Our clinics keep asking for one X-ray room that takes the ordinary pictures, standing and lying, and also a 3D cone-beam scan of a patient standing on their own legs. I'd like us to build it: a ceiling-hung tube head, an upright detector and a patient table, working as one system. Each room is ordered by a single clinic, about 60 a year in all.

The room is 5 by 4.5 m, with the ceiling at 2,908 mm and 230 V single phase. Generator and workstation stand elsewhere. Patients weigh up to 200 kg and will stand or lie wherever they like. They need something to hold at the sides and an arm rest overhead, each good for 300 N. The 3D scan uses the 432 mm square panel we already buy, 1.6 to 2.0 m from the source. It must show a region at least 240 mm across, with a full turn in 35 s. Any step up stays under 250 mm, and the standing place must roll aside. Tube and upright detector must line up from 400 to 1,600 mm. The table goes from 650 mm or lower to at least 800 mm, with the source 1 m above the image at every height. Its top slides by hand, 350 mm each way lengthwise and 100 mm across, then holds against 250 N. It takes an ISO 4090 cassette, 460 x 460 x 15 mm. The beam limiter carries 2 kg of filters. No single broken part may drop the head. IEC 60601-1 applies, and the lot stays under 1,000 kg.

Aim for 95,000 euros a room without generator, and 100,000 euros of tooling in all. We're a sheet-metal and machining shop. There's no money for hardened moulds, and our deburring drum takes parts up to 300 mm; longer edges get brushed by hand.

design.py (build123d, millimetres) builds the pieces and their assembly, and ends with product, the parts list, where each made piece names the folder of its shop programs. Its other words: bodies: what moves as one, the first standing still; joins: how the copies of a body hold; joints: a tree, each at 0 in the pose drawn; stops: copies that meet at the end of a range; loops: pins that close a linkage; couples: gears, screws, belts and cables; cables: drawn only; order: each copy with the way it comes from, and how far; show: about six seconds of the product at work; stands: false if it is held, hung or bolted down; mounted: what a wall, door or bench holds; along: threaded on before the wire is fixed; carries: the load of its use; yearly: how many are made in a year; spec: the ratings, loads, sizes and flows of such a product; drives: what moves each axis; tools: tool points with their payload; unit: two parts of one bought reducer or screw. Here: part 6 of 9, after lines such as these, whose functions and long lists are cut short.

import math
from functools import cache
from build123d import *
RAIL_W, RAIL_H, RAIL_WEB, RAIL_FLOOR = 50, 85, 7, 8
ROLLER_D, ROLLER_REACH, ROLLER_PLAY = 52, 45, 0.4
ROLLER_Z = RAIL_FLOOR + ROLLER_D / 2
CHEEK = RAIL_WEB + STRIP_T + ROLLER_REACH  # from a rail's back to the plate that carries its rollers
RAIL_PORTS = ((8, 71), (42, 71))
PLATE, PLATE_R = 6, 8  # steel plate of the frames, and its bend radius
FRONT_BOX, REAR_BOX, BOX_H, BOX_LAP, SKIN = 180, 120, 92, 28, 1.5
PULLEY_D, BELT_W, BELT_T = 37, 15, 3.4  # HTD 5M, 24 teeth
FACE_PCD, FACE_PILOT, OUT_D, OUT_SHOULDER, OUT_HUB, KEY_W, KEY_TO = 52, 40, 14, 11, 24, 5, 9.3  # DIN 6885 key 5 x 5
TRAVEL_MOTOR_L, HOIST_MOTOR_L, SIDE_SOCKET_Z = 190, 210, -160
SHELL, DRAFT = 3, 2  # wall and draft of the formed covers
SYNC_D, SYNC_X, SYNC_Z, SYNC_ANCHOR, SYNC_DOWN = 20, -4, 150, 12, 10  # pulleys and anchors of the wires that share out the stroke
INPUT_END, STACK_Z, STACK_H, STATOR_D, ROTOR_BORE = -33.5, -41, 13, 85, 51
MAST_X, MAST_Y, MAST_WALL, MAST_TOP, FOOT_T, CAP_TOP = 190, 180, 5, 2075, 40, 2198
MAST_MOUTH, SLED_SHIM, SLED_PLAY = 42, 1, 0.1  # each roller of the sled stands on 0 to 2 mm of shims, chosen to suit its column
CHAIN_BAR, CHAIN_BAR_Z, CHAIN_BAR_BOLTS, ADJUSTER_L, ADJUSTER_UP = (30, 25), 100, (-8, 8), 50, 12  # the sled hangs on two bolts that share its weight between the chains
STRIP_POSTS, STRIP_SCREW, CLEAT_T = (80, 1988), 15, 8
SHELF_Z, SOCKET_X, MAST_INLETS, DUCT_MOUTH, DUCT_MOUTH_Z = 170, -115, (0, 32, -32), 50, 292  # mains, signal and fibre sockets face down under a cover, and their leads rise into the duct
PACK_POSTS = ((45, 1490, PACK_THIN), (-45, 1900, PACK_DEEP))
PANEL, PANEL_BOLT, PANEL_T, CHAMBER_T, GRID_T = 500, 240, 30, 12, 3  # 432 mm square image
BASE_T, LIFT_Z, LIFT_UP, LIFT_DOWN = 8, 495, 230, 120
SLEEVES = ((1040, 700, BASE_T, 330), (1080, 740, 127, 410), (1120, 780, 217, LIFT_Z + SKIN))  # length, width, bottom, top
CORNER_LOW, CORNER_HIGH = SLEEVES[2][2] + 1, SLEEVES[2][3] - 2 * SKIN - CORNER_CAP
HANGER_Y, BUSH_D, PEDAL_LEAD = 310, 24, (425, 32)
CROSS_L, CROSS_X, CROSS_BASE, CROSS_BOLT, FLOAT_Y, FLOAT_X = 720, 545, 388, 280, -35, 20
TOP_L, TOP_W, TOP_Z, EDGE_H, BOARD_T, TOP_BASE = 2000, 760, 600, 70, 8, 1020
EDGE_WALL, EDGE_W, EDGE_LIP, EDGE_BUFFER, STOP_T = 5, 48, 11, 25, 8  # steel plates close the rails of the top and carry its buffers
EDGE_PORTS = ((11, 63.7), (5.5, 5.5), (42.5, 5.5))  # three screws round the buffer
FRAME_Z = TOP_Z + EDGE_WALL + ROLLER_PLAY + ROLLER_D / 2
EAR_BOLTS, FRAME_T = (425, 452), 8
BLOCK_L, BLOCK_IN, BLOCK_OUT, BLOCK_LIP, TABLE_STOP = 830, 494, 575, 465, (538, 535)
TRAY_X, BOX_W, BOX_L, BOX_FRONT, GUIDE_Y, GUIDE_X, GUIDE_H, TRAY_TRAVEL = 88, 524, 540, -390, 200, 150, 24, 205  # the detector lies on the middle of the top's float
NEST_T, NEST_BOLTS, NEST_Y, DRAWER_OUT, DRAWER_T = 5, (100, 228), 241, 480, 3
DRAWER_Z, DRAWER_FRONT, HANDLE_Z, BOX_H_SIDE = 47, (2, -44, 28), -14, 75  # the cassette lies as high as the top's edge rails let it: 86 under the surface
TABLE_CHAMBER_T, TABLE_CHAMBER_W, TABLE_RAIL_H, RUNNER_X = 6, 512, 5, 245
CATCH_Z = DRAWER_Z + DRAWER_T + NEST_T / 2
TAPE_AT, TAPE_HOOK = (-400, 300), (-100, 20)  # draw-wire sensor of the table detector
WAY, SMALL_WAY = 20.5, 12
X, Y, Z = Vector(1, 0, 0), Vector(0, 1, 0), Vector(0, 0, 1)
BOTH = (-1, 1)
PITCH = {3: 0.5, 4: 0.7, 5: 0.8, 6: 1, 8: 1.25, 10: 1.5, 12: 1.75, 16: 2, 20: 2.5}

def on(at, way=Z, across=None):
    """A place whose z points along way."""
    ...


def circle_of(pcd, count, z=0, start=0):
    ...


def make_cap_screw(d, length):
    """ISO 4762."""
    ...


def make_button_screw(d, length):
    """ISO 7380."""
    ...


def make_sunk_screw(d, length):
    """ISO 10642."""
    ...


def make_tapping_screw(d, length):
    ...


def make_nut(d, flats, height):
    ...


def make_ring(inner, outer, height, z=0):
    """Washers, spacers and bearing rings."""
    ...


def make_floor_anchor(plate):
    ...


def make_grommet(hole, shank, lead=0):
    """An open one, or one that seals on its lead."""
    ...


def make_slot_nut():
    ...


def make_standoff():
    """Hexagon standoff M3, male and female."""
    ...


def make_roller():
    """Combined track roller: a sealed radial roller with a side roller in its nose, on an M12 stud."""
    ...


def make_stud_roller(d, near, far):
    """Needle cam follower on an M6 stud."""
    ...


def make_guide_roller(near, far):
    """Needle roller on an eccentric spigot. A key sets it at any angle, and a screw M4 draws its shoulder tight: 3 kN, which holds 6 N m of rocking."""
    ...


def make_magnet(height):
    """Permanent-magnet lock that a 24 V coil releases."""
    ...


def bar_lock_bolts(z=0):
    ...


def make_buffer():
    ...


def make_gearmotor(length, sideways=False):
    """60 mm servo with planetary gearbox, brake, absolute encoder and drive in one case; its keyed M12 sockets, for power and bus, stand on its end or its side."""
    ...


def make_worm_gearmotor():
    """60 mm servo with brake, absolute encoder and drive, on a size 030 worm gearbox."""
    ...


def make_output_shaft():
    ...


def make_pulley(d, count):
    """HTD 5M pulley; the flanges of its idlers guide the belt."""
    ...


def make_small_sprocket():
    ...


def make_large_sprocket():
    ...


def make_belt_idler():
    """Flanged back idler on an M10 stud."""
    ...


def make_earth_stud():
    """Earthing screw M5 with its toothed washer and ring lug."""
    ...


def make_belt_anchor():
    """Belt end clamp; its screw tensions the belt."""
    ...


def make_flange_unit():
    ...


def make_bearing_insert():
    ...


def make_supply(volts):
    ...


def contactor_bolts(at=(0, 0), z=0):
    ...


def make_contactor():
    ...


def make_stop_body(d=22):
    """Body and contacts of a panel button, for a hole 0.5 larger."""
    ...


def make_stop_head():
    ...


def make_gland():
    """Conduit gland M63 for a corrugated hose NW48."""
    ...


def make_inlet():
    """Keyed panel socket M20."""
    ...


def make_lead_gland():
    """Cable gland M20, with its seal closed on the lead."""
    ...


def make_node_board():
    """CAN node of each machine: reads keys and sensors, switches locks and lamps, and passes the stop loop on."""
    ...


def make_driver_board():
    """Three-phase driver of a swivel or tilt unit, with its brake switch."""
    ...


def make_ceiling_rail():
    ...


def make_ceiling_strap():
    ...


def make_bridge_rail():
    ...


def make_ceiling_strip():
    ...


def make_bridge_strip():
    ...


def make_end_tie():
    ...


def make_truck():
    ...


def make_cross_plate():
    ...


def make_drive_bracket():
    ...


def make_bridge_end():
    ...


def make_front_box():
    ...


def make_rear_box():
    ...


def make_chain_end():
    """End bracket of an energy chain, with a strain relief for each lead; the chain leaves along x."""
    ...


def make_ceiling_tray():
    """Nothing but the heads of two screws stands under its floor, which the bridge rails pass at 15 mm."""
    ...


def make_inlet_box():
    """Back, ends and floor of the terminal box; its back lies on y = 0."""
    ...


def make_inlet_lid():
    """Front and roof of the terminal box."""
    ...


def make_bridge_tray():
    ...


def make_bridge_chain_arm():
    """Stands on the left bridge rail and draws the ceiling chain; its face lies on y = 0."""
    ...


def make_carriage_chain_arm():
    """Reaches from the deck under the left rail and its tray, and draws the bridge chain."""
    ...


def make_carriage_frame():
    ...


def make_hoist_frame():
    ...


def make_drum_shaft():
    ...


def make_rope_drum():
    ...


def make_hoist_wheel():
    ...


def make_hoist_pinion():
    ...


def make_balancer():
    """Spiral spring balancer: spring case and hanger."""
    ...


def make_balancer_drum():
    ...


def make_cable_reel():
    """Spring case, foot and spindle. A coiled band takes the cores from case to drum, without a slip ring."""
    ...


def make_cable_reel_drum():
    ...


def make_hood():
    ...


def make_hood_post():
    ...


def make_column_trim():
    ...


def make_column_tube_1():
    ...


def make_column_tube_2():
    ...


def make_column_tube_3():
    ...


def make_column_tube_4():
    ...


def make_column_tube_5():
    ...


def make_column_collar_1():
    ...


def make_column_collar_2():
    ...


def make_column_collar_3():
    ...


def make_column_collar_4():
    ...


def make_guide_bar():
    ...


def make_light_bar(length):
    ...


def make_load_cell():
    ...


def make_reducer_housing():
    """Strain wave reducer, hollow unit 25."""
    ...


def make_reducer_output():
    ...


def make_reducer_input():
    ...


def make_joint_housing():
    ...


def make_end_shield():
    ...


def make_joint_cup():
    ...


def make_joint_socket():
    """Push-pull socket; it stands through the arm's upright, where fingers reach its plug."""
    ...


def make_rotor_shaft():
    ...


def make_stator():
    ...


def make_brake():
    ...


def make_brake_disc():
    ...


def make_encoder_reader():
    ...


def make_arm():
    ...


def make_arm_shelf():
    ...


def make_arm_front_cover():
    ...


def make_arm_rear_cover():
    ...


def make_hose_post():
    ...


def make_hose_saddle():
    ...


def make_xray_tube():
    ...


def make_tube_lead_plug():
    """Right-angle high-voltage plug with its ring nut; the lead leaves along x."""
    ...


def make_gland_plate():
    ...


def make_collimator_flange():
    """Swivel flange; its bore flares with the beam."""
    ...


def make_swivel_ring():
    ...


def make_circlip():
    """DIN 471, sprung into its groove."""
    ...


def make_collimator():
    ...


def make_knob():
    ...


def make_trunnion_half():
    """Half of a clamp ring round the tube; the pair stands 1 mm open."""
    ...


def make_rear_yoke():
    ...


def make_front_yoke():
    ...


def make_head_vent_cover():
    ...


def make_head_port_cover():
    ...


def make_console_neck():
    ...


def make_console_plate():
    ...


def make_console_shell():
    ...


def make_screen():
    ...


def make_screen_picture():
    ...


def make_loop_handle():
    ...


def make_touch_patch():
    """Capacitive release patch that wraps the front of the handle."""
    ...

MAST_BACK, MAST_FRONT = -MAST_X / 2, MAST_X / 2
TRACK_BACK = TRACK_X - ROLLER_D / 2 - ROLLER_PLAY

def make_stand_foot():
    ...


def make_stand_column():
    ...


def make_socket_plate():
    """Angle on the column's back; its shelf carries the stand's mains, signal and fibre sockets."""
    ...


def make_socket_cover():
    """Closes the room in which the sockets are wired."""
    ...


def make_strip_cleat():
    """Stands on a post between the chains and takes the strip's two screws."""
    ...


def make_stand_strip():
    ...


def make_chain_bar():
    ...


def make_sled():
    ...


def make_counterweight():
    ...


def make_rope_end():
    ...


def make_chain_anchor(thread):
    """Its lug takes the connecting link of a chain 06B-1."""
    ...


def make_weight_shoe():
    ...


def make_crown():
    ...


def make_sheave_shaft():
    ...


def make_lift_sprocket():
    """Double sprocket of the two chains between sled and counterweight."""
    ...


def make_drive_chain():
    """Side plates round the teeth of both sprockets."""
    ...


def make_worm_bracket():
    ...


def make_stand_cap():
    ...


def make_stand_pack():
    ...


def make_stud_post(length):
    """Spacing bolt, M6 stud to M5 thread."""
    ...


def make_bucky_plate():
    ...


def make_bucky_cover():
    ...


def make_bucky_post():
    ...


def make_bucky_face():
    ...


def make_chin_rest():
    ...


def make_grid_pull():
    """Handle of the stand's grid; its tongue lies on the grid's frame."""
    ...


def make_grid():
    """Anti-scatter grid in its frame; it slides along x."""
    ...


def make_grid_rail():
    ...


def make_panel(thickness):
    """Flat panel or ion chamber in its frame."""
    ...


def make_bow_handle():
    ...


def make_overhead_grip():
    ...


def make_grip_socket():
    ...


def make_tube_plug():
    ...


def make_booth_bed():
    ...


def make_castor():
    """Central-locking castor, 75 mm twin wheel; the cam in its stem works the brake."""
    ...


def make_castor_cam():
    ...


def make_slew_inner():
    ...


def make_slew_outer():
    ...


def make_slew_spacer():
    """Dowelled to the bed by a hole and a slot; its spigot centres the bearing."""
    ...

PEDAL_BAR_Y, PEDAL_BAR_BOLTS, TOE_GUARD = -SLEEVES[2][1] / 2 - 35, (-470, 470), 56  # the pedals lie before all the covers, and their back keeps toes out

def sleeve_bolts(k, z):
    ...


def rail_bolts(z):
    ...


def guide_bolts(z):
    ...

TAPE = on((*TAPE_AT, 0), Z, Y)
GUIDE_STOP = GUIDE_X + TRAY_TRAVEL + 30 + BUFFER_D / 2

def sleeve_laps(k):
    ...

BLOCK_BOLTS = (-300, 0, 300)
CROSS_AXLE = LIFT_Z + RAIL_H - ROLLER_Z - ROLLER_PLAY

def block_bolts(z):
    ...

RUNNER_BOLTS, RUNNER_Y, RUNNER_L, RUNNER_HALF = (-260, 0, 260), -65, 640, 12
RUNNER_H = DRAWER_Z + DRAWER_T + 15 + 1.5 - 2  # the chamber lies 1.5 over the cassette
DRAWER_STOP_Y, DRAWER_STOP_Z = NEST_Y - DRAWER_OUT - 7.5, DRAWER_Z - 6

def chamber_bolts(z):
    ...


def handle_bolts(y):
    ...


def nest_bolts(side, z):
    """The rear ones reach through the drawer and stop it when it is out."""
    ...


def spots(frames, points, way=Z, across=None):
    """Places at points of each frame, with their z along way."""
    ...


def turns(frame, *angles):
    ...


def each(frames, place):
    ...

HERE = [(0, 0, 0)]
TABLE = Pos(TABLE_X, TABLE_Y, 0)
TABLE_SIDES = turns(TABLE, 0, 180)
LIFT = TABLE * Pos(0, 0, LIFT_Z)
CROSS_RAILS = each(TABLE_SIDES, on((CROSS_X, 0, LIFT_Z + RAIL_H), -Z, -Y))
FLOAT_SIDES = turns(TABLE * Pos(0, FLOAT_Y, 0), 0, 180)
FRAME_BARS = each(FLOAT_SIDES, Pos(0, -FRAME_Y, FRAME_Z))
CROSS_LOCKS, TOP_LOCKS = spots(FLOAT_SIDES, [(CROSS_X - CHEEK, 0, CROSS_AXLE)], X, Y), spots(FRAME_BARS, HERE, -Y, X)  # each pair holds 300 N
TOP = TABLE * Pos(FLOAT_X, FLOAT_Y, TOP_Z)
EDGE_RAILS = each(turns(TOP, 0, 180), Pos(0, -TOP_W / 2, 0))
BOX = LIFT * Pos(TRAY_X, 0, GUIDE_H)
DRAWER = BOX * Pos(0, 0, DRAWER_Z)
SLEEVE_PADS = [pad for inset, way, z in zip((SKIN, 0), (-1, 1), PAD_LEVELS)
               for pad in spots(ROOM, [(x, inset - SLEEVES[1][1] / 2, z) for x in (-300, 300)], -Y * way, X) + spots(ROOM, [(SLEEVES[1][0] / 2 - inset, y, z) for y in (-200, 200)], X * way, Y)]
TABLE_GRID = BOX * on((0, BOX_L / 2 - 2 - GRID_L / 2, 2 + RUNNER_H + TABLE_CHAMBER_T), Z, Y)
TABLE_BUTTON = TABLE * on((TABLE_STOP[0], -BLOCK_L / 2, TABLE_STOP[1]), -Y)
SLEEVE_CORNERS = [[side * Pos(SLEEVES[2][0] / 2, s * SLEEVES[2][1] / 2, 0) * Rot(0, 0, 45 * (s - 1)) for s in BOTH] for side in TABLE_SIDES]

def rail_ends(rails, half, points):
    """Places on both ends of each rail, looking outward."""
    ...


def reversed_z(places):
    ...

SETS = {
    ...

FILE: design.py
    "cross rail nuts": ("Slot nut", "lift", [rail * on((s * CROSS_BOLT, RAIL_W / 2, RAIL_H - 4), Z, X * s) for rail in CROSS_RAILS for s in BOTH]),
    "cross rail screws": ("Button screw M8x20", "lift", spots(LIFT, rail_bolts(-PLATE), -Z)),
    "cross strips": ("Cross strip", "lift", each(CROSS_RAILS, Pos(0, RAIL_WEB, ROLLER_Z))),
    "hangers": ("Hanger", "middle cover", TABLE_SIDES),
    "low sleeve": ("Low sleeve", "room", TABLE_SIDES),
    "low sleeve screws": ("Button screw M5x8", "room", spots(TABLE, sleeve_bolts(0, BASE_T + SKIN))),
    "pedal grommet": ("Small grommet", "room", spots(TABLE, [(PEDAL_LEAD[0], -SLEEVES[0][1] / 2, PEDAL_LEAD[1])], -Y)),
    "low lap screws": ("Tapping screw 4.2x9.5", "room", spots(TABLE_SIDES, sleeve_laps(0), Y)),
    "pedal bar": ("Foot switch bar", "room", [TABLE * Pos(0, PEDAL_BAR_Y, BASE_T)]),
    "pedal bar screws": ("Button screw M5x10", "room", spots(TABLE, [(x, PEDAL_BAR_Y, BASE_T + 4) for x in PEDAL_BAR_BOLTS])),
    "middle front sleeve": ("Middle sleeve", "middle cover", [TABLE_SIDES[0]]),
    "front pads": ("Sleeve pad", "middle cover", [TABLE_SIDES[0] * at for at in SLEEVE_PADS]),
    "middle front edge": ("Middle safety edge", "middle cover", [TABLE_SIDES[0]]),
    "middle rear sleeve": ("Middle sleeve", "middle cover", [TABLE_SIDES[1]]),
    "rear pads": ("Sleeve pad", "middle cover", [TABLE_SIDES[1] * at for at in SLEEVE_PADS]),
    "middle rear edge": ("Middle safety edge", "middle cover", [TABLE_SIDES[1]]),
    "middle sleeve screws": ("Button screw M5x8", "middle cover", spots(TABLE, sleeve_bolts(1, SLEEVES[1][3]))),
    "middle lap screws": ("Tapping screw 4.2x9.5", "middle cover", spots(TABLE_SIDES, sleeve_laps(1), Y)),
    "upper front sleeve": ("Upper sleeve", "lift", [TABLE_SIDES[0]]),
    "upper front edge": ("Upper safety edge", "lift", [TABLE_SIDES[0]]),
    "upper rear sleeve": ("Upper sleeve", "lift", [TABLE_SIDES[1]]),
    "upper rear edge": ("Upper safety edge", "lift", [TABLE_SIDES[1]]),
    "upper sleeve screws": ("Button screw M5x8", "lift", spots(TABLE, sleeve_bolts(2, SLEEVES[2][3]))),
    "upper lap screws": ("Tapping screw 4.2x9.5", "lift", spots(TABLE_SIDES, sleeve_laps(2), Y)),
    "front corner strips": ("Corner strip", "lift", each(SLEEVE_CORNERS[0], Pos(0, 0, CORNER_LOW))),
    "rear corner strips": ("Corner strip", "lift", each(SLEEVE_CORNERS[1], Pos(0, 0, CORNER_LOW))),
    "front corner caps": ("Corner cap", "lift", each(SLEEVE_CORNERS[0], Pos(0, 0, CORNER_HIGH))),
    "rear corner caps": ("Corner cap", "lift", each(SLEEVE_CORNERS[1], Pos(0, 0, CORNER_HIGH))),
    "front guide": ("Guide rail", "lift", [LIFT * Pos(0, -GUIDE_Y, 0)]),
    "front left block": ("Guide block", "box", [LIFT * Pos(TRAY_X - GUIDE_X, -GUIDE_Y, 0)]),
    "front right block": ("Guide block", "box", [LIFT * Pos(TRAY_X + GUIDE_X, -GUIDE_Y, 0)]),
    "rear guide": ("Guide rail", "lift", [LIFT * Pos(0, GUIDE_Y, 0)]),
    "rear left block": ("Guide block", "box", [LIFT * Pos(TRAY_X - GUIDE_X, GUIDE_Y, 0)]),
    "rear right block": ("Guide block", "box", [LIFT * Pos(TRAY_X + GUIDE_X, GUIDE_Y, 0)]),
    "guide screws": ("Cap screw M4x16", "lift", spots(LIFT, guide_bolts(10))),
    "guide buffers": ("Buffer", "lift", spots(LIFT, [(s * GUIDE_STOP, GUIDE_Y, 0) for s in BOTH])),
    "detector box": ("Detector box", "box", [BOX]),
    "box grommet": ("Small grommet", "box", spots(BOX, [(0, BOX_L / 2, 30)], Y)),
    "drawer runners": ("Drawer runner", "box", each(turns(BOX * Pos(0, RUNNER_Y, 0), 0, 180), Pos(RUNNER_X, 0, 2))),
    "runner screws": ("Button screw M5x10", "box", spots(BOX, [(s * RUNNER_X, RUNNER_Y + y, 0) for s in BOTH for y in RUNNER_BOLTS], -Z)),
    "box lock": ("Short magnet lock", "box", spots(BOX, HERE, -Z)),
    "box lock screw": ("Button screw M6x10", "box", spots(BOX, [(0, 0, 2)])),
    "drawer stops": ("Cap screw M6x10", "box", [BOX * on((s * (RUNNER_X - RUNNER_HALF), DRAWER_STOP_Y, DRAWER_STOP_Z), X * -s) for s in BOTH]),
    "catch magnet": ("Catch magnet", "box", spots(BOX, [(60, BOX_L / 2 - 2, CATCH_Z)], -Y)),
    "catch screw": ("Button screw M4x6", "box", spots(BOX, [(60, BOX_L / 2, CATCH_Z)], Y)),
    "wire hook": ("Wire anchor", "box", spots(BOX, [(TAPE_HOOK[0], BOX_L / 2, TAPE_HOOK[1])], Y)),
    "wire hook nut": ("Thin nut M6", "box", spots(BOX, [(TAPE_HOOK[0], BOX_L / 2 - 2, TAPE_HOOK[1])], -Y)),
    "wire sensor": ("Wire sensor", "lift", [LIFT * TAPE]),
    "wire sensor screws": ("Button screw M4x8", "lift", spots(LIFT * TAPE, contactor_bolts(z=4))),
    "guide block screws": ("Button screw M4x6", "box", spots(BOX, block_bolts(2))),
    "table chamber": ("Table chamber", "box", [BOX * Pos(0, 0, 2 + RUNNER_H)]),
    "table grid rails": ("Table grid rail", "box", turns(BOX * Pos(0, 0, 2 + RUNNER_H + TABLE_CHAMBER_T), 90, 270)),
    "table grid": ("Grid", "table grid", [TABLE_GRID]),
    "table grid screws": ("Sunk screw M5x20", "box", spots(BOX, chamber_bolts(2 + RUNNER_H + TABLE_CHAMBER_T + TABLE_RAIL_H))),
    "drawer": ("Drawer", "drawer", [DRAWER]),
    "drawer front": ("Drawer front", "drawer", [DRAWER * Pos(0, BOX_FRONT - 1 - DRAWER_T, 0)]),
    "drawer handle": ("Drawer handle", "drawer", [DRAWER * Pos(0, BOX_FRONT - 1 - DRAWER_T - DRAWER_FRONT[0], HANDLE_Z)]),
    "drawer handle screws": ("Tapping screw 4.2x16", "drawer", spots(DRAWER, handle_bolts(BOX_FRONT - 1), Y)),
    "cassette": ("Cassette panel", "drawer", [DRAWER * Pos(0, 0, DRAWER_T)]),
    "nest": ("Cassette nest", "drawer", [DRAWER * Pos(0, 0, DRAWER_T)]),
    "nest screws": ("Cap screw M5x8", "drawer", spots(DRAWER, nest_bolts(-1, DRAWER_T + NEST_T))),
    "nest stop screws": ("Cap screw M5x16", "drawer", spots(DRAWER, nest_bolts(1, DRAWER_T + NEST_T))),
    "frame bars": ("Frame bar", "frame", FRAME_BARS),
    "cross slides": ("Cross slide", "frame", FLOAT_SIDES),
    "frame screws": ("Button screw M8x25", "frame", spots(FRAME_BARS, [(s * x, 0, 0) for x in EAR_BOLTS for s in BOTH], -Y)),
    "frame nuts": ("Nut M8", "frame", spots(FRAME_BARS, [(s * x, FRAME_T + PLATE, 0) for x in EAR_BOLTS for s in BOTH], Y)),
    "cross rollers": ("Track roller", "frame", spots(FLOAT_SIDES, [(CROSS_X - CHEEK, s * CROSS_BASE / 2, CROSS_AXLE) for s in BOTH], X)),
    "cross roller nuts": ("Nut M12", "frame", spots(FLOAT_SIDES, [(CROSS_X - CHEEK - PLATE, s * CROSS_BASE / 2, CROSS_AXLE) for s in BOTH], -X)),
    "cross locks": ("Bar lock", "frame", CROSS_LOCKS),
    "cross lock screws": ("Cap screw M6x16", "frame", spots(CROSS_LOCKS, bar_lock_bolts(-PLATE), -Z)),
    "top rollers": ("Track roller", "frame", spots(FRAME_BARS, [(s * TOP_BASE / 2, 0, 0) for s in BOTH], -Y)),
    "top roller nuts": ("Nut M12", "frame", spots(FRAME_BARS, [(s * TOP_BASE / 2, FRAME_T, 0) for s in BOTH], Y)),
    "top locks": ("Bar lock", "frame", TOP_LOCKS),
    "top lock screws": ("Cap screw M6x16", "frame", spots(TOP_LOCKS, bar_lock_bolts(-FRAME_T), -Z)),
    "first cross ends": ("Cross end", "lift", spots(CROSS_RAILS, [(-(CROSS_L + STOP_T) / 2, 0, 0)], X, Y)),
    "second cross ends": ("Cross end", "lift", spots(CROSS_RAILS, [((CROSS_L + STOP_T) / 2, 0, 0)], X, Y)),
    "cross buffers": ("Buffer", "lift", reversed_z(rail_ends(CROSS_RAILS, CROSS_L / 2, [(RAIL_W / 2, ROLLER_Z)]))),
    "cross end screws": ("Cap screw M6x20", "lift", rail_ends(CROSS_RAILS, CROSS_L / 2 + STOP_T, RAIL_PORTS)),
    "left block": ("Left block", "lift", [TABLE]),
    "right block": ("Right block", "lift", [TABLE]),
    "stop bezel": ("Stop bezel", "lift", spots(TABLE, [(TABLE_STOP[0], -BLOCK_L / 2, TABLE_STOP[1])], -Y, X)),
    "table stop": ("Stop button", "lift", [TABLE_BUTTON]),
    "table stop head": ("Stop head", "lift", [TABLE_BUTTON]),
    "table stop nut": ("Stop nut", "lift", spots(TABLE_BUTTON, [(0, 0, -SKIN)], -Z)),
    "block screws": ("Button screw M5x8", "lift", spots(TABLE_SIDES, [(CROSS_X - 25, y, LIFT_Z + RAIL_H + SKIN) for y in BLOCK_BOLTS])),
    "table top": ("Table board", "top", [TOP * Pos(0, 0, EDGE_H)]),
    "edge rails": ("Edge rail", "top", EDGE_RAILS),
    "edge strips": ("Edge strip", "top", each(EDGE_RAILS, Pos(0, EDGE_WALL, FRAME_Z - TOP_Z))),
    "edge caps": ("Edge cap", "top", [rail * on((s * (TOP_L + STOP_T) / 2, 0, 0), X, Y) for rail in EDGE_RAILS for s in BOTH]),
    "top buffers": ("Buffer", "top", reversed_z(rail_ends(EDGE_RAILS, TOP_L / 2, [(EDGE_BUFFER, FRAME_Z - TOP_Z)]))),
    "edge cap screws": ("Button screw M5x20", "top", rail_ends(EDGE_RAILS, TOP_L / 2 + STOP_T, EDGE_PORTS)),
}


def places(label):
    return SETS[label][2]


def names(label):
    """The names of a set's copies."""
    piece, before = SETS[label][0], 0
    for other, (kind, _, where) in SETS.items():
        if other == label:
            return [f"{piece}-{before + k + 1}" for k in range(len(where))]
        before += len(where) * (kind == piece)


def one(label, k=0):
    return names(label)[k]


def point(frame, *at):
    return [round(v, 3) for v in (frame * Pos(*at)).position]


def heading(frame, way):
    return [round(v, 4) + 0.0 for v in (frame * Pos(way)).position - frame.position]


WOUND = "wound"


def put(way, travel, *labels):
    """Steps that bring a set in along way, in its own axes; the further sets are parts of the same bought unit. For travel, a second move may follow way."""
    if isinstance(travel, Vector):
        return [{"put": [name], "path": [heading(at, way), heading(at, travel)]} for at, name in zip(places(labels[0]), names(labels[0]))]
    if way is WOUND:
        return [{"put": names(labels[0]), "in_place": WOUND}]
    if len(labels) > 1:
        units = zip(places(labels[0]), *map(names, labels))
        return [{"put": list(unit), "from": heading(at, way), "travel": travel} for at, *unit in units]
    steps = {}
    for at, name in zip(places(labels[0]), names(labels[0])):
        steps.setdefault(tuple(heading(at, way)), []).append(name)
    return [{"put": copies, "from": list(direction), "travel": travel} for direction, copies in steps.items()]


def group(name, steps, way, travel):
    moves = {"path": [list(way), list(travel)]} if isinstance(travel, Vector) else {"from": list(way), "travel": travel}
    return [{"group": name, "steps": steps}, {"put": ["@" + name], **moves}]


def joined(first, second, kind):
    """Joins the copies of the first set, in equal shares, to those of the second."""
    copies, others = names(first), names(second)
    return [[name, others[k * len(others) // len(copies)], kind] for k, name in enumerate(copies)]


def made(folder, material, finish, **more):
    return {"folder": folder, "material": material, "finish": finish, **more}


def bought(name, material, finish, grams, threads=(), **more):
    return {"bought": name, "material": material, "finish": finish, "grams": grams, **({"threads": list(threads)} if threads else {}), **more}


def threads(d, points, way, depth, male=False, pitch=None):
    return [{"male": male, "d": d, "pitch": pitch or PITCH[d], "from": list(p), "to": list(Vector(p) + way * depth)} for p in points]


def stud(d, length, pitch=None):
    return threads(d, HERE, -Z, length, True, pitch)


STEEL, SHEET_STEEL, BAR_STEEL, STAINLESS = "mild steel S235", "steel DC01", "steel C45", "stainless steel 304"
MAGNETIC = "stainless steel 430"
PROFILE, ALLOY, SHEET_ALLOY = "aluminium 6063-T6", "aluminium 6061-T6", "aluminium 5052-H32"
WHITE, SILVER, GREY, ZINC = "#f4f4f6 paint", "#dcdce2 paint", "#8a8c94 paint", "zinc steel"

FACE_THREADS = threads(5, circle_of(FACE_PCD, 4, start=45), -Z, 12)
SHAFT_THREAD = threads(5, [(0, 0, OUT_SHOULDER + OUT_HUB - 0.5)], -Z, 14)

if __name__ == "__main__":
    assembly = Compound(children=[
        *[at * make_ceiling_rail() for at in places("ceiling rails")],  # Ceiling rail
        *[at * make_ceiling_strip() for at in places("ceiling strips")],  # Ceiling strip
        *[at * make_slot_nut() for at in places("strap nuts")],  # Slot nut
        *[at * make_ceiling_strap() for at in places("straps")],  # Ceiling strap
        *[at * make_sunk_screw(8, 20) for at in places("strap screws")],  # Sunk screw M8x20
        *[at * make_ceiling_tray() for at in places("ceiling tray")],  # Ceiling tray
        *[at * make_ceiling_tray() for at in places("far ceiling tray")],  # Ceiling tray
        *[at * make_floor_anchor(BASE_T) for at in places("ceiling anchors")],  # Floor anchor
        *[at * make_inlet_box() for at in places("inlet box")],  # Inlet box
        *[at * make_inlet() for at in places("ceiling inlet")],  # Inlet socket
        *[at * make_inlet() for at in places("ceiling signal socket")],  # Signal socket
        *[at * make_lead_gland() for at in places("ceiling glands")],  # Cable gland
        *[at * make_nut(20, 24, 4) for at in places("ceiling inlet nut")],  # Inlet nut
        *[at * make_grommet(SMALL_WAY, 3) for at in places("inlet grommet")],  # Small grommet
        *[at * make_tapping_screw(4.2, 9.5) for at in places("inlet box screws")],  # Tapping screw 4.2x9.5
        *[at * make_earth_stud() for at in places("inlet earth stud")],  # Earth stud
        *[at * make_nut(5, 8, 2.5) for at in places("inlet earth nut")],  # Thin nut M5
        *[at * make_inlet_lid() for at in places("inlet lid")],  # Inlet lid
        *[at * make_tapping_screw(4.2, 9.5) for at in places("inlet lid screws")],  # Tapping screw 4.2x9.5
        *[at * make_chain_end() for at in places("ceiling chain end")],  # Chain end
        *[at * make_button_screw(5, 10) for at in places("ceiling chain screws")],  # Button screw M5x10
        *[at * make_earth_stud() for at in places("ceiling earth stud")],  # Earth stud
        *[at * make_ring(5.3, 10, 1) for at in places("ceiling earth washer")],  # Washer M5
        *[at * make_cross_plate() for at in places("cross plate")],  # Cross plate
        *[at * make_bridge_rail() for at in places("bridge rails")],  # Bridge rail
        *[at * make_bridge_strip() for at in places("bridge strips")],  # Bridge strip
        *[at * make_slot_nut() for at in places("cross plate nuts")],  # Slot nut
        *[at * make_button_screw(8, 20) for at in places("cross plate screws")],  # Button screw M8x20
        *[at * make_slot_nut() for at in places("front truck nuts")],  # Slot nut
        *[at * make_slot_nut() for at in places("rear truck nuts")],  # Slot nut
        *[at * make_truck() for at in places("trucks")],  # Truck
        *[at * make_button_screw(8, 20) for at in places("truck screws")],  # Button screw M8x20
        *[at * make_roller() for at in places("bridge rollers")],  # Track roller
        *[at * make_nut(12, 18, 10.8) for at in places("bridge roller nuts")],  # Nut M12
        *[at * make_magnet(ROLLER_REACH) for at in places("bridge lock")],  # Magnet lock
        *[at * make_cap_screw(6, 16) for at in places("bridge lock screw")],  # Cap screw M6x16
        *[at * make_drive_bracket() for at in places("bridge bracket")],  # Drive bracket
        *[at * make_gearmotor(TRAVEL_MOTOR_L, True) for at in places("bridge motor")],  # Travel gearmotor
        *[at * make_output_shaft() for at in places("bridge motor shaft")],  # Travel gearmotor shaft
        *[at * make_button_screw(5, 12) for at in places("bridge motor screws")],  # Button screw M5x12
        *[at * make_pulley(PULLEY_D, 24) for at in places("bridge pulley")],  # Small pulley
        *[at * make_ring(5.5, 20, 2) for at in places("bridge washer")],  # Shaft washer
        *[at * make_button_screw(5, 12) for at in places("bridge end screw")],  # Button screw M5x12
        *[at * make_belt_idler() for at in places("bridge idlers")],  # Belt idler
        *[at * make_nut(10, 16, 8.4) for at in places("bridge idler nuts")],  # Nut M10
        *[at * make_button_screw(6, 10) for at in places("bridge bracket screws")],  # Button screw M6x10
        *[at * make_slot_nut() for at in places("bridge arm nuts")],  # Slot nut
        *[at * make_bridge_chain_arm() for at in places("bridge arm")],  # Bridge chain arm
        *[at * make_chain_end() for at in places("bridge arm end")],  # Chain end
        *[at * make_button_screw(5, 12) for at in places("bridge arm end screws")],  # Button screw M5x12
        *[at * make_button_screw(8, 16) for at in places("bridge arm screws")],  # Button screw M8x16
        *[at * make_bridge_tray() for at in places("bridge tray")],  # Bridge tray
        *[at * make_chain_end() for at in places("bridge chain end")],  # Chain end
        *[at * make_button_screw(5, 10) for at in places("bridge chain screws")],  # Button screw M5x10
        *[at * make_button_screw(5, 8) for at in places("bridge tray screws")],  # Button screw M5x8
        *[at * make_earth_stud() for at in places("bridge earth stud")],  # Earth stud
        *[at * make_carriage_frame() for at in places("carriage frame")],  # Carriage frame
        *[at * make_grommet(WAY, PLATE) for at in places("deck grommets")],  # Grommet
        *[at * make_roller() for at in places("carriage rollers")],  # Track roller
        *[at * make_nut(12, 18, 10.8) for at in places("carriage roller nuts")],  # Nut M12
        *[at * make_magnet(ROLLER_REACH) for at in places("carriage lock")],  # Magnet lock
        *[at * make_cap_screw(6, 16) for at in places("carriage lock screw")],  # Cap screw M6x16
        *[at * make_hoist_frame() for at in places("hoist frame")],  # Hoist frame
        *[at * make_column_tube_1() for at in places("tube 1")],  # Column tube 1
        *[at * make_guide_bar() for at in places("guide bars 1")],  # Guide bar
        *[at * make_stud_roller(8, 1, 20) for at in places("wire post 1")],  # Wire post
        *[at * make_cap_screw(6, 20) for at in places("column screws")],  # Cap screw M6x20
        *[at * make_cable_reel() for at in places("cable reel")],  # Cable reel
        *[at * make_cable_reel_drum() for at in places("reel drum")],  # Cable reel drum
        *[at * make_button_screw(6, 10) for at in places("reel screws")],  # Button screw M6x10
        *[at * make_flange_unit() for at in places("drum units")],  # Bearing unit
        *[at * make_bearing_insert() for at in places("drum inserts")],  # Bearing insert
        *[at * make_button_screw(8, 14) for at in places("drum unit screws")],  # Button screw M8x14
        *[at * make_rope_drum() for at in places("drum")],  # Rope drum
        *[at * make_ring(0, 8, 16, -16) for at in places("drum rope ends")],  # Drum rope end
        *[at * make_drum_shaft() for at in places("drum shaft")],  # Drum shaft
        *[at * make_ring(0, 8, 40) for at in places("drum pin")],  # Dowel 8x40
        *[at * make_ring(0, 4, 5, -5) for at in places("drum set screws")],  # Set screw M4x5
        *[at * make_gearmotor(HOIST_MOTOR_L) for at in places("hoist motor")],  # Hoist gearmotor
        *[at * make_output_shaft() for at in places("hoist motor shaft")],  # Hoist gearmotor shaft
        *[at * make_button_screw(5, 16) for at in places("hoist motor screws")],  # Button screw M5x16
        *[at * make_hoist_pinion() for at in places("hoist pinion")],  # Hoist pinion
        *[at * make_ring(5.5, 20, 2) for at in places("hoist washer")],  # Shaft washer
        *[at * make_button_screw(5, 12) for at in places("hoist end screw")],  # Button screw M5x12
        *[at * make_hoist_wheel() for at in places("hoist wheel")],  # Hoist wheel
        *[at * make_ring(0, 8, 40) for at in places("wheel pin")],  # Dowel 8x40
        *[at * make_button_screw(6, 12) for at in places("hoist screws")],  # Button screw M6x12
        *[at * make_balancer() for at in places("balancer")],  # Balancer
        *[at * make_balancer_drum() for at in places("balancer drum")],  # Balancer drum
        *[at * make_button_screw(8, 16) for at in places("balancer screws")],  # Button screw M8x16
        *[at * make_earth_stud() for at in places("carriage earth stud")],  # Earth stud
        *[at * make_supply(48) for at in places("drive supply")],  # Drive supply
        *[at * make_button_screw(4, 6) for at in places("drive supply screws")],  # Button screw M4x6
        *[at * make_supply(24) for at in places("logic supply")],  # Logic supply
        *[at * make_button_screw(4, 6) for at in places("logic supply screws")],  # Button screw M4x6
        *[at * make_contactor() for at in places("contactor")],  # Contactor
        *[at * make_button_screw(4, 10) for at in places("contactor screws")],  # Button screw M4x10
        *[at * make_standoff() for at in places("carriage board standoffs")],  # Standoff
        *[at * make_node_board() for at in places("carriage board")],  # Node board
        *[at * make_button_screw(3, 6) for at in places("carriage board screws")],  # Button screw M3x6
        *[at * make_standoff() for at in places("swivel board standoffs")],  # Standoff
        *[at * make_driver_board() for at in places("swivel board")],  # Driver board
        *[at * make_button_screw(3, 6) for at in places("swivel board screws")],  # Button screw M3x6
        *[at * make_drive_bracket() for at in places("carriage bracket")],  # Drive bracket
        *[at * make_gearmotor(TRAVEL_MOTOR_L, True) for at in places("carriage motor")],  # Travel gearmotor
        *[at * make_output_shaft() for at in places("carriage motor shaft")],  # Travel gearmotor shaft
        *[at * make_button_screw(5, 12) for at in places("carriage motor screws")],  # Button screw M5x12
        *[at * make_pulley(PULLEY_D, 24) for at in places("carriage pulley")],  # Small pulley
        *[at * make_ring(5.5, 20, 2) for at in places("carriage washer")],  # Shaft washer
        *[at * make_button_screw(5, 12) for at in places("carriage end screw")],  # Button screw M5x12
        *[at * make_belt_idler() for at in places("carriage idlers")],  # Belt idler
        *[at * make_nut(10, 16, 8.4) for at in places("carriage idler nuts")],  # Nut M10
        *[at * make_button_screw(6, 10) for at in places("carriage bracket screws")],  # Button screw M6x10
        *[at * make_hood_post() for at in places("hood posts")],  # Hood post
        *[at * make_carriage_chain_arm() for at in places("carriage arm")],  # Carriage chain arm
        *[at * make_button_screw(6, 10) for at in places("carriage arm screws")],  # Button screw M6x10
        *[at * make_chain_end() for at in places("carriage arm end")],  # Chain end
        *[at * make_button_screw(5, 12) for at in places("carriage arm end screws")],  # Button screw M5x12
        *[at * make_button_screw(5, 16) for at in places("hood post screws")],  # Button screw M5x16
        *[at * make_hood() for at in places("hood")],  # Hood
        *[at * make_column_trim() for at in places("column trim")],  # Column trim
        *[at * make_gland() for at in places("hood gland")],  # Hose gland
        *[at * make_ring(63, 74, 6) for at in places("hood gland nut")],  # Gland nut
        *[at * make_button_screw(5, 12) for at in places("hood screws")],  # Button screw M5x12
        *[at * make_light_bar(210) for at in places("status light")],  # Status light
        *[at * make_column_tube_2() for at in places("tube 2")],  # Column tube 2
        *[at * make_guide_bar() for at in places("guide bars 2")],  # Guide bar
        *[at * make_guide_roller(0.5, 7) for at in places("guide rollers 2")],  # Guide roller
        *[at * make_sunk_screw(4, 8) for at in places("roller screws 2")],  # Sunk screw M4x8
        *[at * make_stud_roller(8, 1, 20) for at in places("wire post 2")],  # Wire post
        *[at * make_stud_roller(SYNC_D - 1.5, 0.5, 7) for at in places("wire pulley 2")],  # Wire pulley
        *[at * make_column_collar_1() for at in places("collar 1")],  # Column collar 1
        *[at * make_button_screw(6, 16) for at in places("collar screws 1")],  # Button screw M6x16
        *[at * make_column_tube_3() for at in places("tube 3")],  # Column tube 3
        *[at * make_guide_bar() for at in places("guide bars 3")],  # Guide bar
        *[at * make_guide_roller(0.5, 7) for at in places("guide rollers 3")],  # Guide roller
        *[at * make_sunk_screw(4, 8) for at in places("roller screws 3")],  # Sunk screw M4x8
        *[at * make_stud_roller(8, 1, 20) for at in places("wire post 3")],  # Wire post
        *[at * make_stud_roller(SYNC_D - 1.5, 0.5, 7) for at in places("wire pulley 3")],  # Wire pulley
        *[at * make_stud_roller(8, 1, 7) for at in places("wire anchor 3")],  # Wire anchor
        *[at * make_column_collar_2() for at in places("collar 2")],  # Column collar 2
        *[at * make_button_screw(6, 16) for at in places("collar screws 2")],  # Button screw M6x16
        *[at * make_column_tube_4() for at in places("tube 4")],  # Column tube 4
        *[at * make_guide_bar() for at in places("guide bars 4")],  # Guide bar
        *[at * make_guide_roller(0.5, 7) for at in places("guide rollers 4")],  # Guide roller
        *[at * make_sunk_screw(4, 8) for at in places("roller screws 4")],  # Sunk screw M4x8
        *[at * make_stud_roller(SYNC_D - 1.5, 0.5, 7) for at in places("wire pulley 4")],  # Wire pulley
        *[at * make_stud_roller(8, 1, 7) for at in places("wire anchor 4")],  # Wire anchor
        *[at * make_column_collar_3() for at in places("collar 3")],  # Column collar 3
        *[at * make_button_screw(6, 16) for at in places("collar screws 3")],  # Button screw M6x16
        *[at * make_column_tube_5() for at in places("tube 5")],  # Column tube 5
        *[at * make_guide_roller(0.5, 7) for at in places("guide rollers 5")],  # Guide roller
        *[at * make_sunk_screw(4, 8) for at in places("roller screws 5")],  # Sunk screw M4x8
        *[at * make_stud_roller(8, 1, 7) for at in places("wire anchor 5")],  # Wire anchor
        *[at * make_column_collar_4() for at in places("collar 4")],  # Column collar 4
        *[at * make_button_screw(6, 16) for at in places("collar screws 4")],  # Button screw M6x16
        *[at * make_joint_cup() for at in places("swivel cup")],  # Joint cup
        *[at * make_joint_socket() for at in places("swivel socket")],  # Joint socket
        *[at * make_load_cell() for at in places("load cell")],  # Load cell
        *[at * make_rope_end() for at in places("safety rope end")],  # Rope end
        *[at * make_nut(8, 13, 4) for at in places("safety rope nut")],  # Thin nut M8
        *[at * make_cap_screw(6, 20) for at in places("swivel cup screws")],  # Cap screw M6x20
        *[at * make_joint_housing() for at in places("swivel housing")],  # Joint housing
        *[at * make_stator() for at in places("swivel stator")],  # Stator
        *[at * make_reducer_housing() for at in places("swivel reducer")],  # Reducer housing
        *[at * make_reducer_output() for at in places("swivel output")],  # Reducer output
        *[at * make_reducer_input() for at in places("swivel input")],  # Reducer input
        *[at * make_rotor_shaft() for at in places("swivel shaft")],  # Rotor shaft
        *[at * make_cap_screw(3, 25) for at in places("swivel shaft screws")],  # Cap screw M3x25
        *[at * make_ring(ROTOR_BORE, 61.6, STACK_H, STACK_Z - STACK_H) for at in places("swivel magnets")],  # Rotor
        *[at * make_cap_screw(4, 20) for at in places("swivel reducer screws")],  # Cap screw M4x20
        *[at * make_ring(20.4, 32, 9) for at in places("swivel bearing")],  # Rotor bearing
        *[at * make_ring(15, 20.4, 9) for at in places("swivel bearing ring")],  # Rotor bearing ring
        *[at * make_end_shield() for at in places("swivel shield")],  # End shield
        *[at * make_brake() for at in places("swivel brake")],  # Brake
        *[at * make_brake_disc() for at in places("swivel brake disc")],  # Brake disc
        *[at * make_cap_screw(4, 40) for at in places("swivel brake screws")],  # Cap screw M4x40
        *[at * make_ring(0, 8, 2.5, -114.5) for at in places("swivel encoder magnet")],  # Encoder magnet
        *[at * make_encoder_reader() for at in places("swivel encoder")],  # Encoder
        *[at * make_button_screw(3, 8) for at in places("swivel encoder screws")],  # Button screw M3x8
        *[at * make_cap_screw(6, 90) for at in places("swivel ties")],  # Cap screw M6x90
        *[at * make_arm() for at in places("arm")],  # Arm
        *[at * make_cap_screw(4, 25) for at in places("arm screws")],  # Cap screw M4x25
        *[at * make_joint_housing() for at in places("tilt housing")],  # Joint housing
        *[at * make_stator() for at in places("tilt stator")],  # Stator
        *[at * make_reducer_housing() for at in places("tilt reducer")],  # Reducer housing
        *[at * make_reducer_output() for at in places("tilt output")],  # Reducer output
        *[at * make_reducer_input() for at in places("tilt input")],  # Reducer input
        *[at * make_rotor_shaft() for at in places("tilt shaft")],  # Rotor shaft
        *[at * make_cap_screw(3, 25) for at in places("tilt shaft screws")],  # Cap screw M3x25
        *[at * make_ring(ROTOR_BORE, 61.6, STACK_H, STACK_Z - STACK_H) for at in places("tilt magnets")],  # Rotor
        *[at * make_cap_screw(4, 20) for at in places("tilt reducer screws")],  # Cap screw M4x20
        *[at * make_ring(20.4, 32, 9) for at in places("tilt bearing")],  # Rotor bearing
        *[at * make_ring(15, 20.4, 9) for at in places("tilt bearing ring")],  # Rotor bearing ring
        *[at * make_end_shield() for at in places("tilt shield")],  # End shield
        *[at * make_brake() for at in places("tilt brake")],  # Brake
        *[at * make_brake_disc() for at in places("tilt brake disc")],  # Brake disc
        *[at * make_cap_screw(4, 40) for at in places("tilt brake screws")],  # Cap screw M4x40
        *[at * make_ring(0, 8, 2.5, -114.5) for at in places("tilt encoder magnet")],  # Encoder magnet
        *[at * make_encoder_reader() for at in places("tilt encoder")],  # Encoder
        *[at * make_button_screw(3, 8) for at in places("tilt encoder screws")],  # Button screw M3x8
        *[at * make_joint_cup() for at in places("tilt cup")],  # Joint cup
        *[at * make_joint_socket() for at in places("tilt socket")],  # Joint socket
        *[at * make_cap_screw(6, 100) for at in places("tilt ties")],  # Cap screw M6x100
        *[at * make_arm_shelf() for at in places("arm shelf")],  # Arm shelf
        *[at * make_standoff() for at in places("head board standoffs")],  # Standoff
        *[at * make_node_board() for at in places("head board")],  # Node board
        *[at * make_button_screw(3, 6) for at in places("head board screws")],  # Button screw M3x6
        *[at * make_standoff() for at in places("tilt board standoffs")],  # Standoff
        *[at * make_driver_board() for at in places("tilt board")],  # Driver board
        *[at * make_button_screw(3, 6) for at in places("tilt board screws")],  # Button screw M3x6
        *[at * make_hose_post() for at in places("hose post")],  # Hose post
        *[at * make_button_screw(8, 16) for at in places("hose post screw")],  # Button screw M8x16
        *[at * make_button_screw(6, 12) for at in places("shelf screws")],  # Button screw M6x12
        *[at * make_arm_front_cover() for at in places("arm front cover")],  # Arm front cover
        *[at * make_arm_rear_cover() for at in places("arm rear cover")],  # Arm rear cover
        *[at * make_button_screw(5, 16) for at in places("arm cover screws")],  # Button screw M5x16
        *[at * make_hose_saddle() for at in places("hose saddle")],  # Hose saddle
        *[at * make_ring(8.4, 16, 1.6) for at in places("saddle washer")],  # Washer M8
        *[at * make_cap_screw(8, 25) for at in places("hose saddle screw")],  # Cap screw M8x25
        *[at * make_rear_yoke() for at in places("rear yoke")],  # Rear yoke
        *[at * make_trunnion_half() for at in places("rear trunnions")],  # Trunnion half
        *[at * make_sunk_screw(6, 25) for at in places("rear trunnion screws")],  # Sunk screw M6x25
        *[at * make_cap_screw(4, 20) for at in places("yoke screws")],  # Cap screw M4x20
        *[at * make_xray_tube() for at in places("tube")],  # X-ray tube
        *[at * make_front_yoke() for at in places("front yoke")],  # Front yoke
        *[at * make_grommet(WAY, PLATE) for at in places("yoke grommet")],  # Grommet
        *[at * make_trunnion_half() for at in places("front trunnions")],  # Trunnion half
        *[at * make_sunk_screw(6, 25) for at in places("front trunnion screws")],  # Sunk screw M6x25
        *[at * make_cap_screw(6, 100) for at in places("clamp screws")],  # Cap screw M6x100
        *[at * make_nut(6, 10, 5.2) for at in places("clamp nuts")],  # Nut M6
        *[at * make_gland_plate() for at in places("gland plate")],  # Gland plate
        *[at * make_tube_lead_plug() for at in places("tube plugs")],  # High-voltage plug
        *[at * make_collimator_flange() for at in places("collimator flange")],  # Collimator flange
        *[at * make_cap_screw(3, 6) for at in places("collimator stop")],  # Cap screw M3x6
        *[at * make_cap_screw(6, 20) for at in places("flange screws")],  # Cap screw M6x20
        *[at * make_head_port_cover() for at in places("port cover")],  # Head port cover
        *[at * make_head_vent_cover() for at in places("vent cover")],  # Head vent cover
        *[at * make_stop_body() for at in places("head stop")],  # Stop button
        *[at * make_stop_head() for at in places("head stop head")],  # Stop head
        *[at * make_ring(22, 29, 6) for at in places("head stop nut")],  # Stop nut
        *[at * make_gland() for at in places("head gland")],  # Hose gland
        *[at * make_ring(63, 74, 6) for at in places("head gland nut")],  # Gland nut
        *[at * make_button_screw(4, 16) for at in places("head cover screws")],  # Button screw M4x16
        *[at * make_swivel_ring() for at in places("swivel ring")],  # Swivel ring
        *[at * make_circlip() for at in places("swivel circlip")],  # Circlip 100
        *[at * make_collimator() for at in places("collimator")],  # Collimator
        *[at * make_sunk_screw(6, 16) for at in places("swivel ring screws")],  # Sunk screw M6x16
        *[at * make_knob() for at in places("collimator knobs")],  # Collimator knob
        *[at * make_ring(0, 6, 20, -20) for at in places("collimator screws")],  # Drag screw
        *[at * make_console_neck() for at in places("console neck")],  # Console neck
        *[at * make_console_plate() for at in places("console plate")],  # Console plate
        *[at * make_grommet(WAY, PLATE) for at in places("console grommet")],  # Grommet
        *[at * make_loop_handle() for at in places("loop handle")],  # Loop handle
        *[at * make_button_screw(5, 16) for at in places("loop screws")],  # Button screw M5x16
        *[at * make_touch_patch() for at in places("touch patches")],  # Touch patch
        *[at * make_console_shell() for at in places("console shell")],  # Console shell
        *[at * make_tapping_screw(4.2, 16) for at in places("console shell screws")],  # Tapping screw 4.2x16
        *[at * make_cap_screw(6, 130) for at in places("neck screws")],  # Cap screw M6x130
        *[at * make_screen() for at in places("screen")],  # Screen
        *[at * make_screen_picture() for at in places("screen picture")],  # Screen glass
        *[at * make_bridge_end() for at in places("bridge ends")],  # Bridge end
        *[at * make_buffer() for at in places("bridge buffers")],  # Buffer
        *[at * make_cap_screw(6, 20) for at in places("bridge end screws")],  # Cap screw M6x20
        *[at * make_button_screw(8, 35) for at in places("carriage belt screws")],  # Button screw M8x35
        *[at * make_nut(8, 13, 6.8) for at in places("carriage belt nuts")],  # Nut M8
        *[at * make_belt_anchor() for at in places("carriage belt anchors")],  # Belt anchor
        *[at * make_front_box() for at in places("front box")],  # Front box
        *[at * make_rear_box() for at in places("rear box")],  # Rear box
        *[at * make_button_screw(5, 8) for at in places("box screws")],  # Button screw M5x8
        *[at * make_end_tie() for at in places("end ties")],  # End tie
        *[at * make_buffer() for at in places("ceiling buffers")],  # Buffer
        *[at * make_button_screw(6, 16) for at in places("end tie screws")],  # Button screw M6x16
        *[at * make_button_screw(8, 30) for at in places("bridge belt screws")],  # Button screw M8x30
        *[at * make_nut(8, 13, 6.8) for at in places("bridge belt nuts")],  # Nut M8
        *[at * make_belt_anchor() for at in places("bridge belt anchors")],  # Belt anchor
        *[at * make_stand_column() for at in places("stand column")],  # Stand column
        *[at * make_stand_foot() for at in places("stand foot")],  # Stand foot
        *[at * make_sunk_screw(8, 60) for at in places("foot screws")],  # Sunk screw M8x60
        *[at * make_buffer() for at in places("low buffers")],  # Buffer
        *[at * make_grommet(WAY, PLATE) for at in places("stand grommet")],  # Grommet
        *[at * make_grommet(DUCT_MOUTH, MAST_WALL) for at in places("duct grommet")],  # Large grommet
        *[at * make_socket_plate() for at in places("socket plate")],  # Socket plate
        *[at * make_inlet() for at in places("stand inlet")],  # Inlet socket
        *[at * make_inlet() for at in places("stand signal socket")],  # Signal socket
        *[at * make_inlet() for at in places("stand data socket")],  # Data socket
        *[at * make_nut(20, 24, 4) for at in places("stand inlet nut")],  # Inlet nut
        *[at * make_button_screw(4, 6) for at in places("socket plate screws")],  # Button screw M4x6
        *[at * make_socket_cover() for at in places("socket cover")],  # Socket cover
        *[at * make_button_screw(4, 6) for at in places("socket cover screws")],  # Button screw M4x6
        *[at * make_sled() for at in places("sled")],  # Sled
        *[at * make_chain_bar() for at in places("chain bar")],  # Chain bar
        *[at * make_button_screw(6, 16) for at in places("chain bar screws")],  # Button screw M6x16
        *[at * make_chain_anchor(ADJUSTER_L) for at in places("chain adjusters")],  # Chain adjuster
        *[at * make_nut(8, 13, 6.8) for at in places("adjuster lock nuts")],  # Nut M8
        *[at * make_nut(8, 13, 6.8) for at in places("adjuster nuts")],  # Nut M8
        *[at * make_ring(12.1, 18, SLED_SHIM) for at in places("sled shims")],  # Roller shim
        *[at * make_roller() for at in places("front sled rollers")],  # Track roller
        *[at * make_nut(12, 18, 10.8) for at in places("front sled nuts")],  # Nut M12
        *[at * make_roller() for at in places("rear sled rollers")],  # Track roller
        *[at * make_nut(12, 18, 10.8) for at in places("rear sled nuts")],  # Nut M12
        *[at * make_counterweight() for at in places("counterweight")],  # Counterweight
        *[at * make_weight_shoe() for at in places("weight shoes")],  # Weight shoe
        *[at * make_ring(8.4, 24, 2) for at in places("shoe washers")],  # Shoe washer
        *[at * make_button_screw(8, 25) for at in places("shoe screws")],  # Button screw M8x25
        *[at * make_chain_anchor(14) for at in places("chain anchors")],  # Chain anchor
        *[at * make_ring(5.3, 8, MAST_FRONT - 8 - CLEAT_T - TRACK_BACK) for at in places("strip posts")],  # Strip post
        *[at * make_strip_cleat() for at in places("strip cleats")],  # Strip cleat
        *[at * make_sunk_screw(5, 60) for at in places("cleat screws")],  # Sunk screw M5x60
        *[at * make_stand_strip() for at in places("stand strip")],  # Stand strip
        *[at * make_button_screw(5, 16) for at in places("strip screws")],  # Button screw M5x16
        *[at * make_crown() for at in places("crown")],  # Crown
        *[at * make_buffer() for at in places("high buffers")],  # Buffer
        *[at * make_button_screw(8, 25) for at in places("crown screws")],  # Button screw M8x25
        *[at * make_flange_unit() for at in places("sheave units")],  # Bearing unit
        *[at * make_bearing_insert() for at in places("sheave inserts")],  # Bearing insert
        *[at * make_button_screw(8, 14) for at in places("sheave unit screws")],  # Button screw M8x14
        *[at * make_lift_sprocket() for at in places("lift sprocket")],  # Lift sprocket
        *[at * make_large_sprocket() for at in places("large sprocket")],  # Large sprocket
        *[at * make_drive_chain() for at in places("drive chain")],  # Drive chain
        *[at * make_sheave_shaft() for at in places("sheave shaft")],  # Sheave shaft
        *[at * make_ring(0, 8, 40) for at in places("sheave pin")],  # Dowel 8x40
        *[at * make_ring(0, 8, 50) for at in places("pulley pin")],  # Dowel 8x50
        *[at * make_ring(0, 4, 5, -5) for at in places("sheave set screws")],  # Set screw M4x5
        *[at * make_worm_bracket() for at in places("worm bracket")],  # Worm bracket
        *[at * make_worm_gearmotor() for at in places("stand motor")],  # Worm gearmotor
        *[at * make_output_shaft() for at in places("stand motor shaft")],  # Worm gearmotor shaft
        *[at * make_button_screw(5, 12) for at in places("stand motor screws")],  # Button screw M5x12
        *[at * make_small_sprocket() for at in places("small sprocket")],  # Small sprocket
        *[at * make_ring(5.5, 20, 2) for at in places("stand washer")],  # Shaft washer
        *[at * make_button_screw(5, 12) for at in places("stand end screw")],  # Button screw M5x12
        *[at * make_button_screw(6, 12) for at in places("worm bracket screws")],  # Button screw M6x12
        *[at * make_earth_stud() for at in places("stand earth stud")],  # Earth stud
        *[at * make_supply(48) for at in places("stand supply")],  # Drive supply
        *[at * make_button_screw(4, 6) for at in places("stand supply screws")],  # Button screw M4x6
        *[at * make_standoff() for at in places("stand board standoffs")],  # Standoff
        *[at * make_node_board() for at in places("stand board")],  # Node board
        *[at * make_button_screw(3, 6) for at in places("stand board screws")],  # Button screw M3x6
        *[at * make_stand_cap() for at in places("stand cap")],  # Stand cap
        *[at * make_button_screw(4, 10) for at in places("stand cap screws")],  # Button screw M4x10
        *[at * make_stud_post(PACK_POSTS[0][2] - SHELL) for at in places("short pack post")],  # Short spacing bolt
        *[at * make_stud_post(PACK_POSTS[1][2] - SHELL) for at in places("long pack post")],  # Long spacing bolt
        *[at * make_stand_pack() for at in places("stand pack")],  # Stand pack
        *[at * make_stop_body() for at in places("stand stop")],  # Stop button
        *[at * make_stop_head() for at in places("stand stop head")],  # Stop head
        *[at * make_ring(22, 29, 6) for at in places("stand stop nut")],  # Stop nut
        *[at * make_stop_body(16) for at in places("stand keys")],  # Key
        *[at * make_nut(16, 19, 3) for at in places("stand key nuts")],  # Key nut
        *[at * make_button_screw(5, 12) for at in places("pack screws")],  # Button screw M5x12
        *[at * make_bucky_plate() for at in places("bucky plate")],  # Bucky plate
        *[at * make_grommet(WAY, PLATE) for at in places("bucky grommet")],  # Grommet
        *[at * make_bow_handle() for at in places("bow handle")],  # Bow handle
        *[at * make_grip_socket() for at in places("grip socket")],  # Grip socket
        *[at * make_sunk_screw(6, 16) for at in places("handle screws")],  # Sunk screw M6x16
        *[at * make_overhead_grip() for at in places("overhead grip")],  # Overhead grip
        *[at * make_cap_screw(6, 40) for at in places("grip screw")],  # Cap screw M6x40
        *[at * make_tube_plug() for at in places("grip plug")],  # Tube plug
        *[at * make_sunk_screw(6, 12) for at in places("sled screws")],  # Sunk screw M6x12
        *[at * make_panel(PANEL_T) for at in places("dynamic panel")],  # Dynamic panel
        *[at * make_panel(CHAMBER_T) for at in places("stand chamber")],  # Ion chamber
        *[at * make_grid_rail() for at in places("stand grid rails")],  # Grid rail
        *[at * make_grid() for at in places("stand grid")],  # Grid
        *[at * make_cap_screw(5, 55) for at in places("panel screws")],  # Cap screw M5x55
        *[at * make_bucky_cover() for at in places("bucky cover")],  # Bucky cover
        *[at * make_bucky_post() for at in places("bucky posts")],  # Bucky post
        *[at * make_bucky_face() for at in places("bucky face")],  # Bucky face
        *[at * make_chin_rest() for at in places("chin rests")],  # Chin rest
        *[at * make_grid_pull() for at in places("grid pull")],  # Grid pull
        *[at * make_button_screw(5, 16) for at in places("bucky cover screws")],  # Button screw M5x16
        *[at * make_floor_anchor(FOOT_T) for at in places("stand anchors")],  # Long floor anchor
        *[at * make_booth_bed() for at in places("booth bed")],  # Booth bed
        *[at * make_grommet(WAY, PLATE) for at in places("bed grommets")],  # Grommet
        *[at * make_castor() for at in places("castors")],  # Castor
        *[at * make_castor_cam() for at in places("castor cams")],  # Castor cam
        *[at * make_castor() for at in places("front castors")],  # Castor
        *[at * make_nut(20, 24, 4) for at in places("castor nuts")],  # Inlet nut
        *[at * make_worm_gearmotor() for at in places("turntable motor")],  # Worm gearmotor
        *[at * make_output_shaft() for at in places("turntable motor shaft")],  # Worm gearmotor shaft
        *[at * make_button_screw(5, 16) for at in places("turntable motor screws")],  # Button screw M5x16
        *[at * make_slew_spacer() for at in places("slew spacer")],  # Slew spacer
        *[at * make_ring(0, 8, 16) for at in places("slew dowels")],  # Dowel 8x16
        *[at * make_slew_inner() for at in places("slew inner")],  # Slewing inner ring
        *[at * make_slew_outer() for at in places("slew outer")],  # Slewing outer ring
        *[at * make_cap_screw(10, 35) for at in places("slew screws")],  # Cap screw M10x35
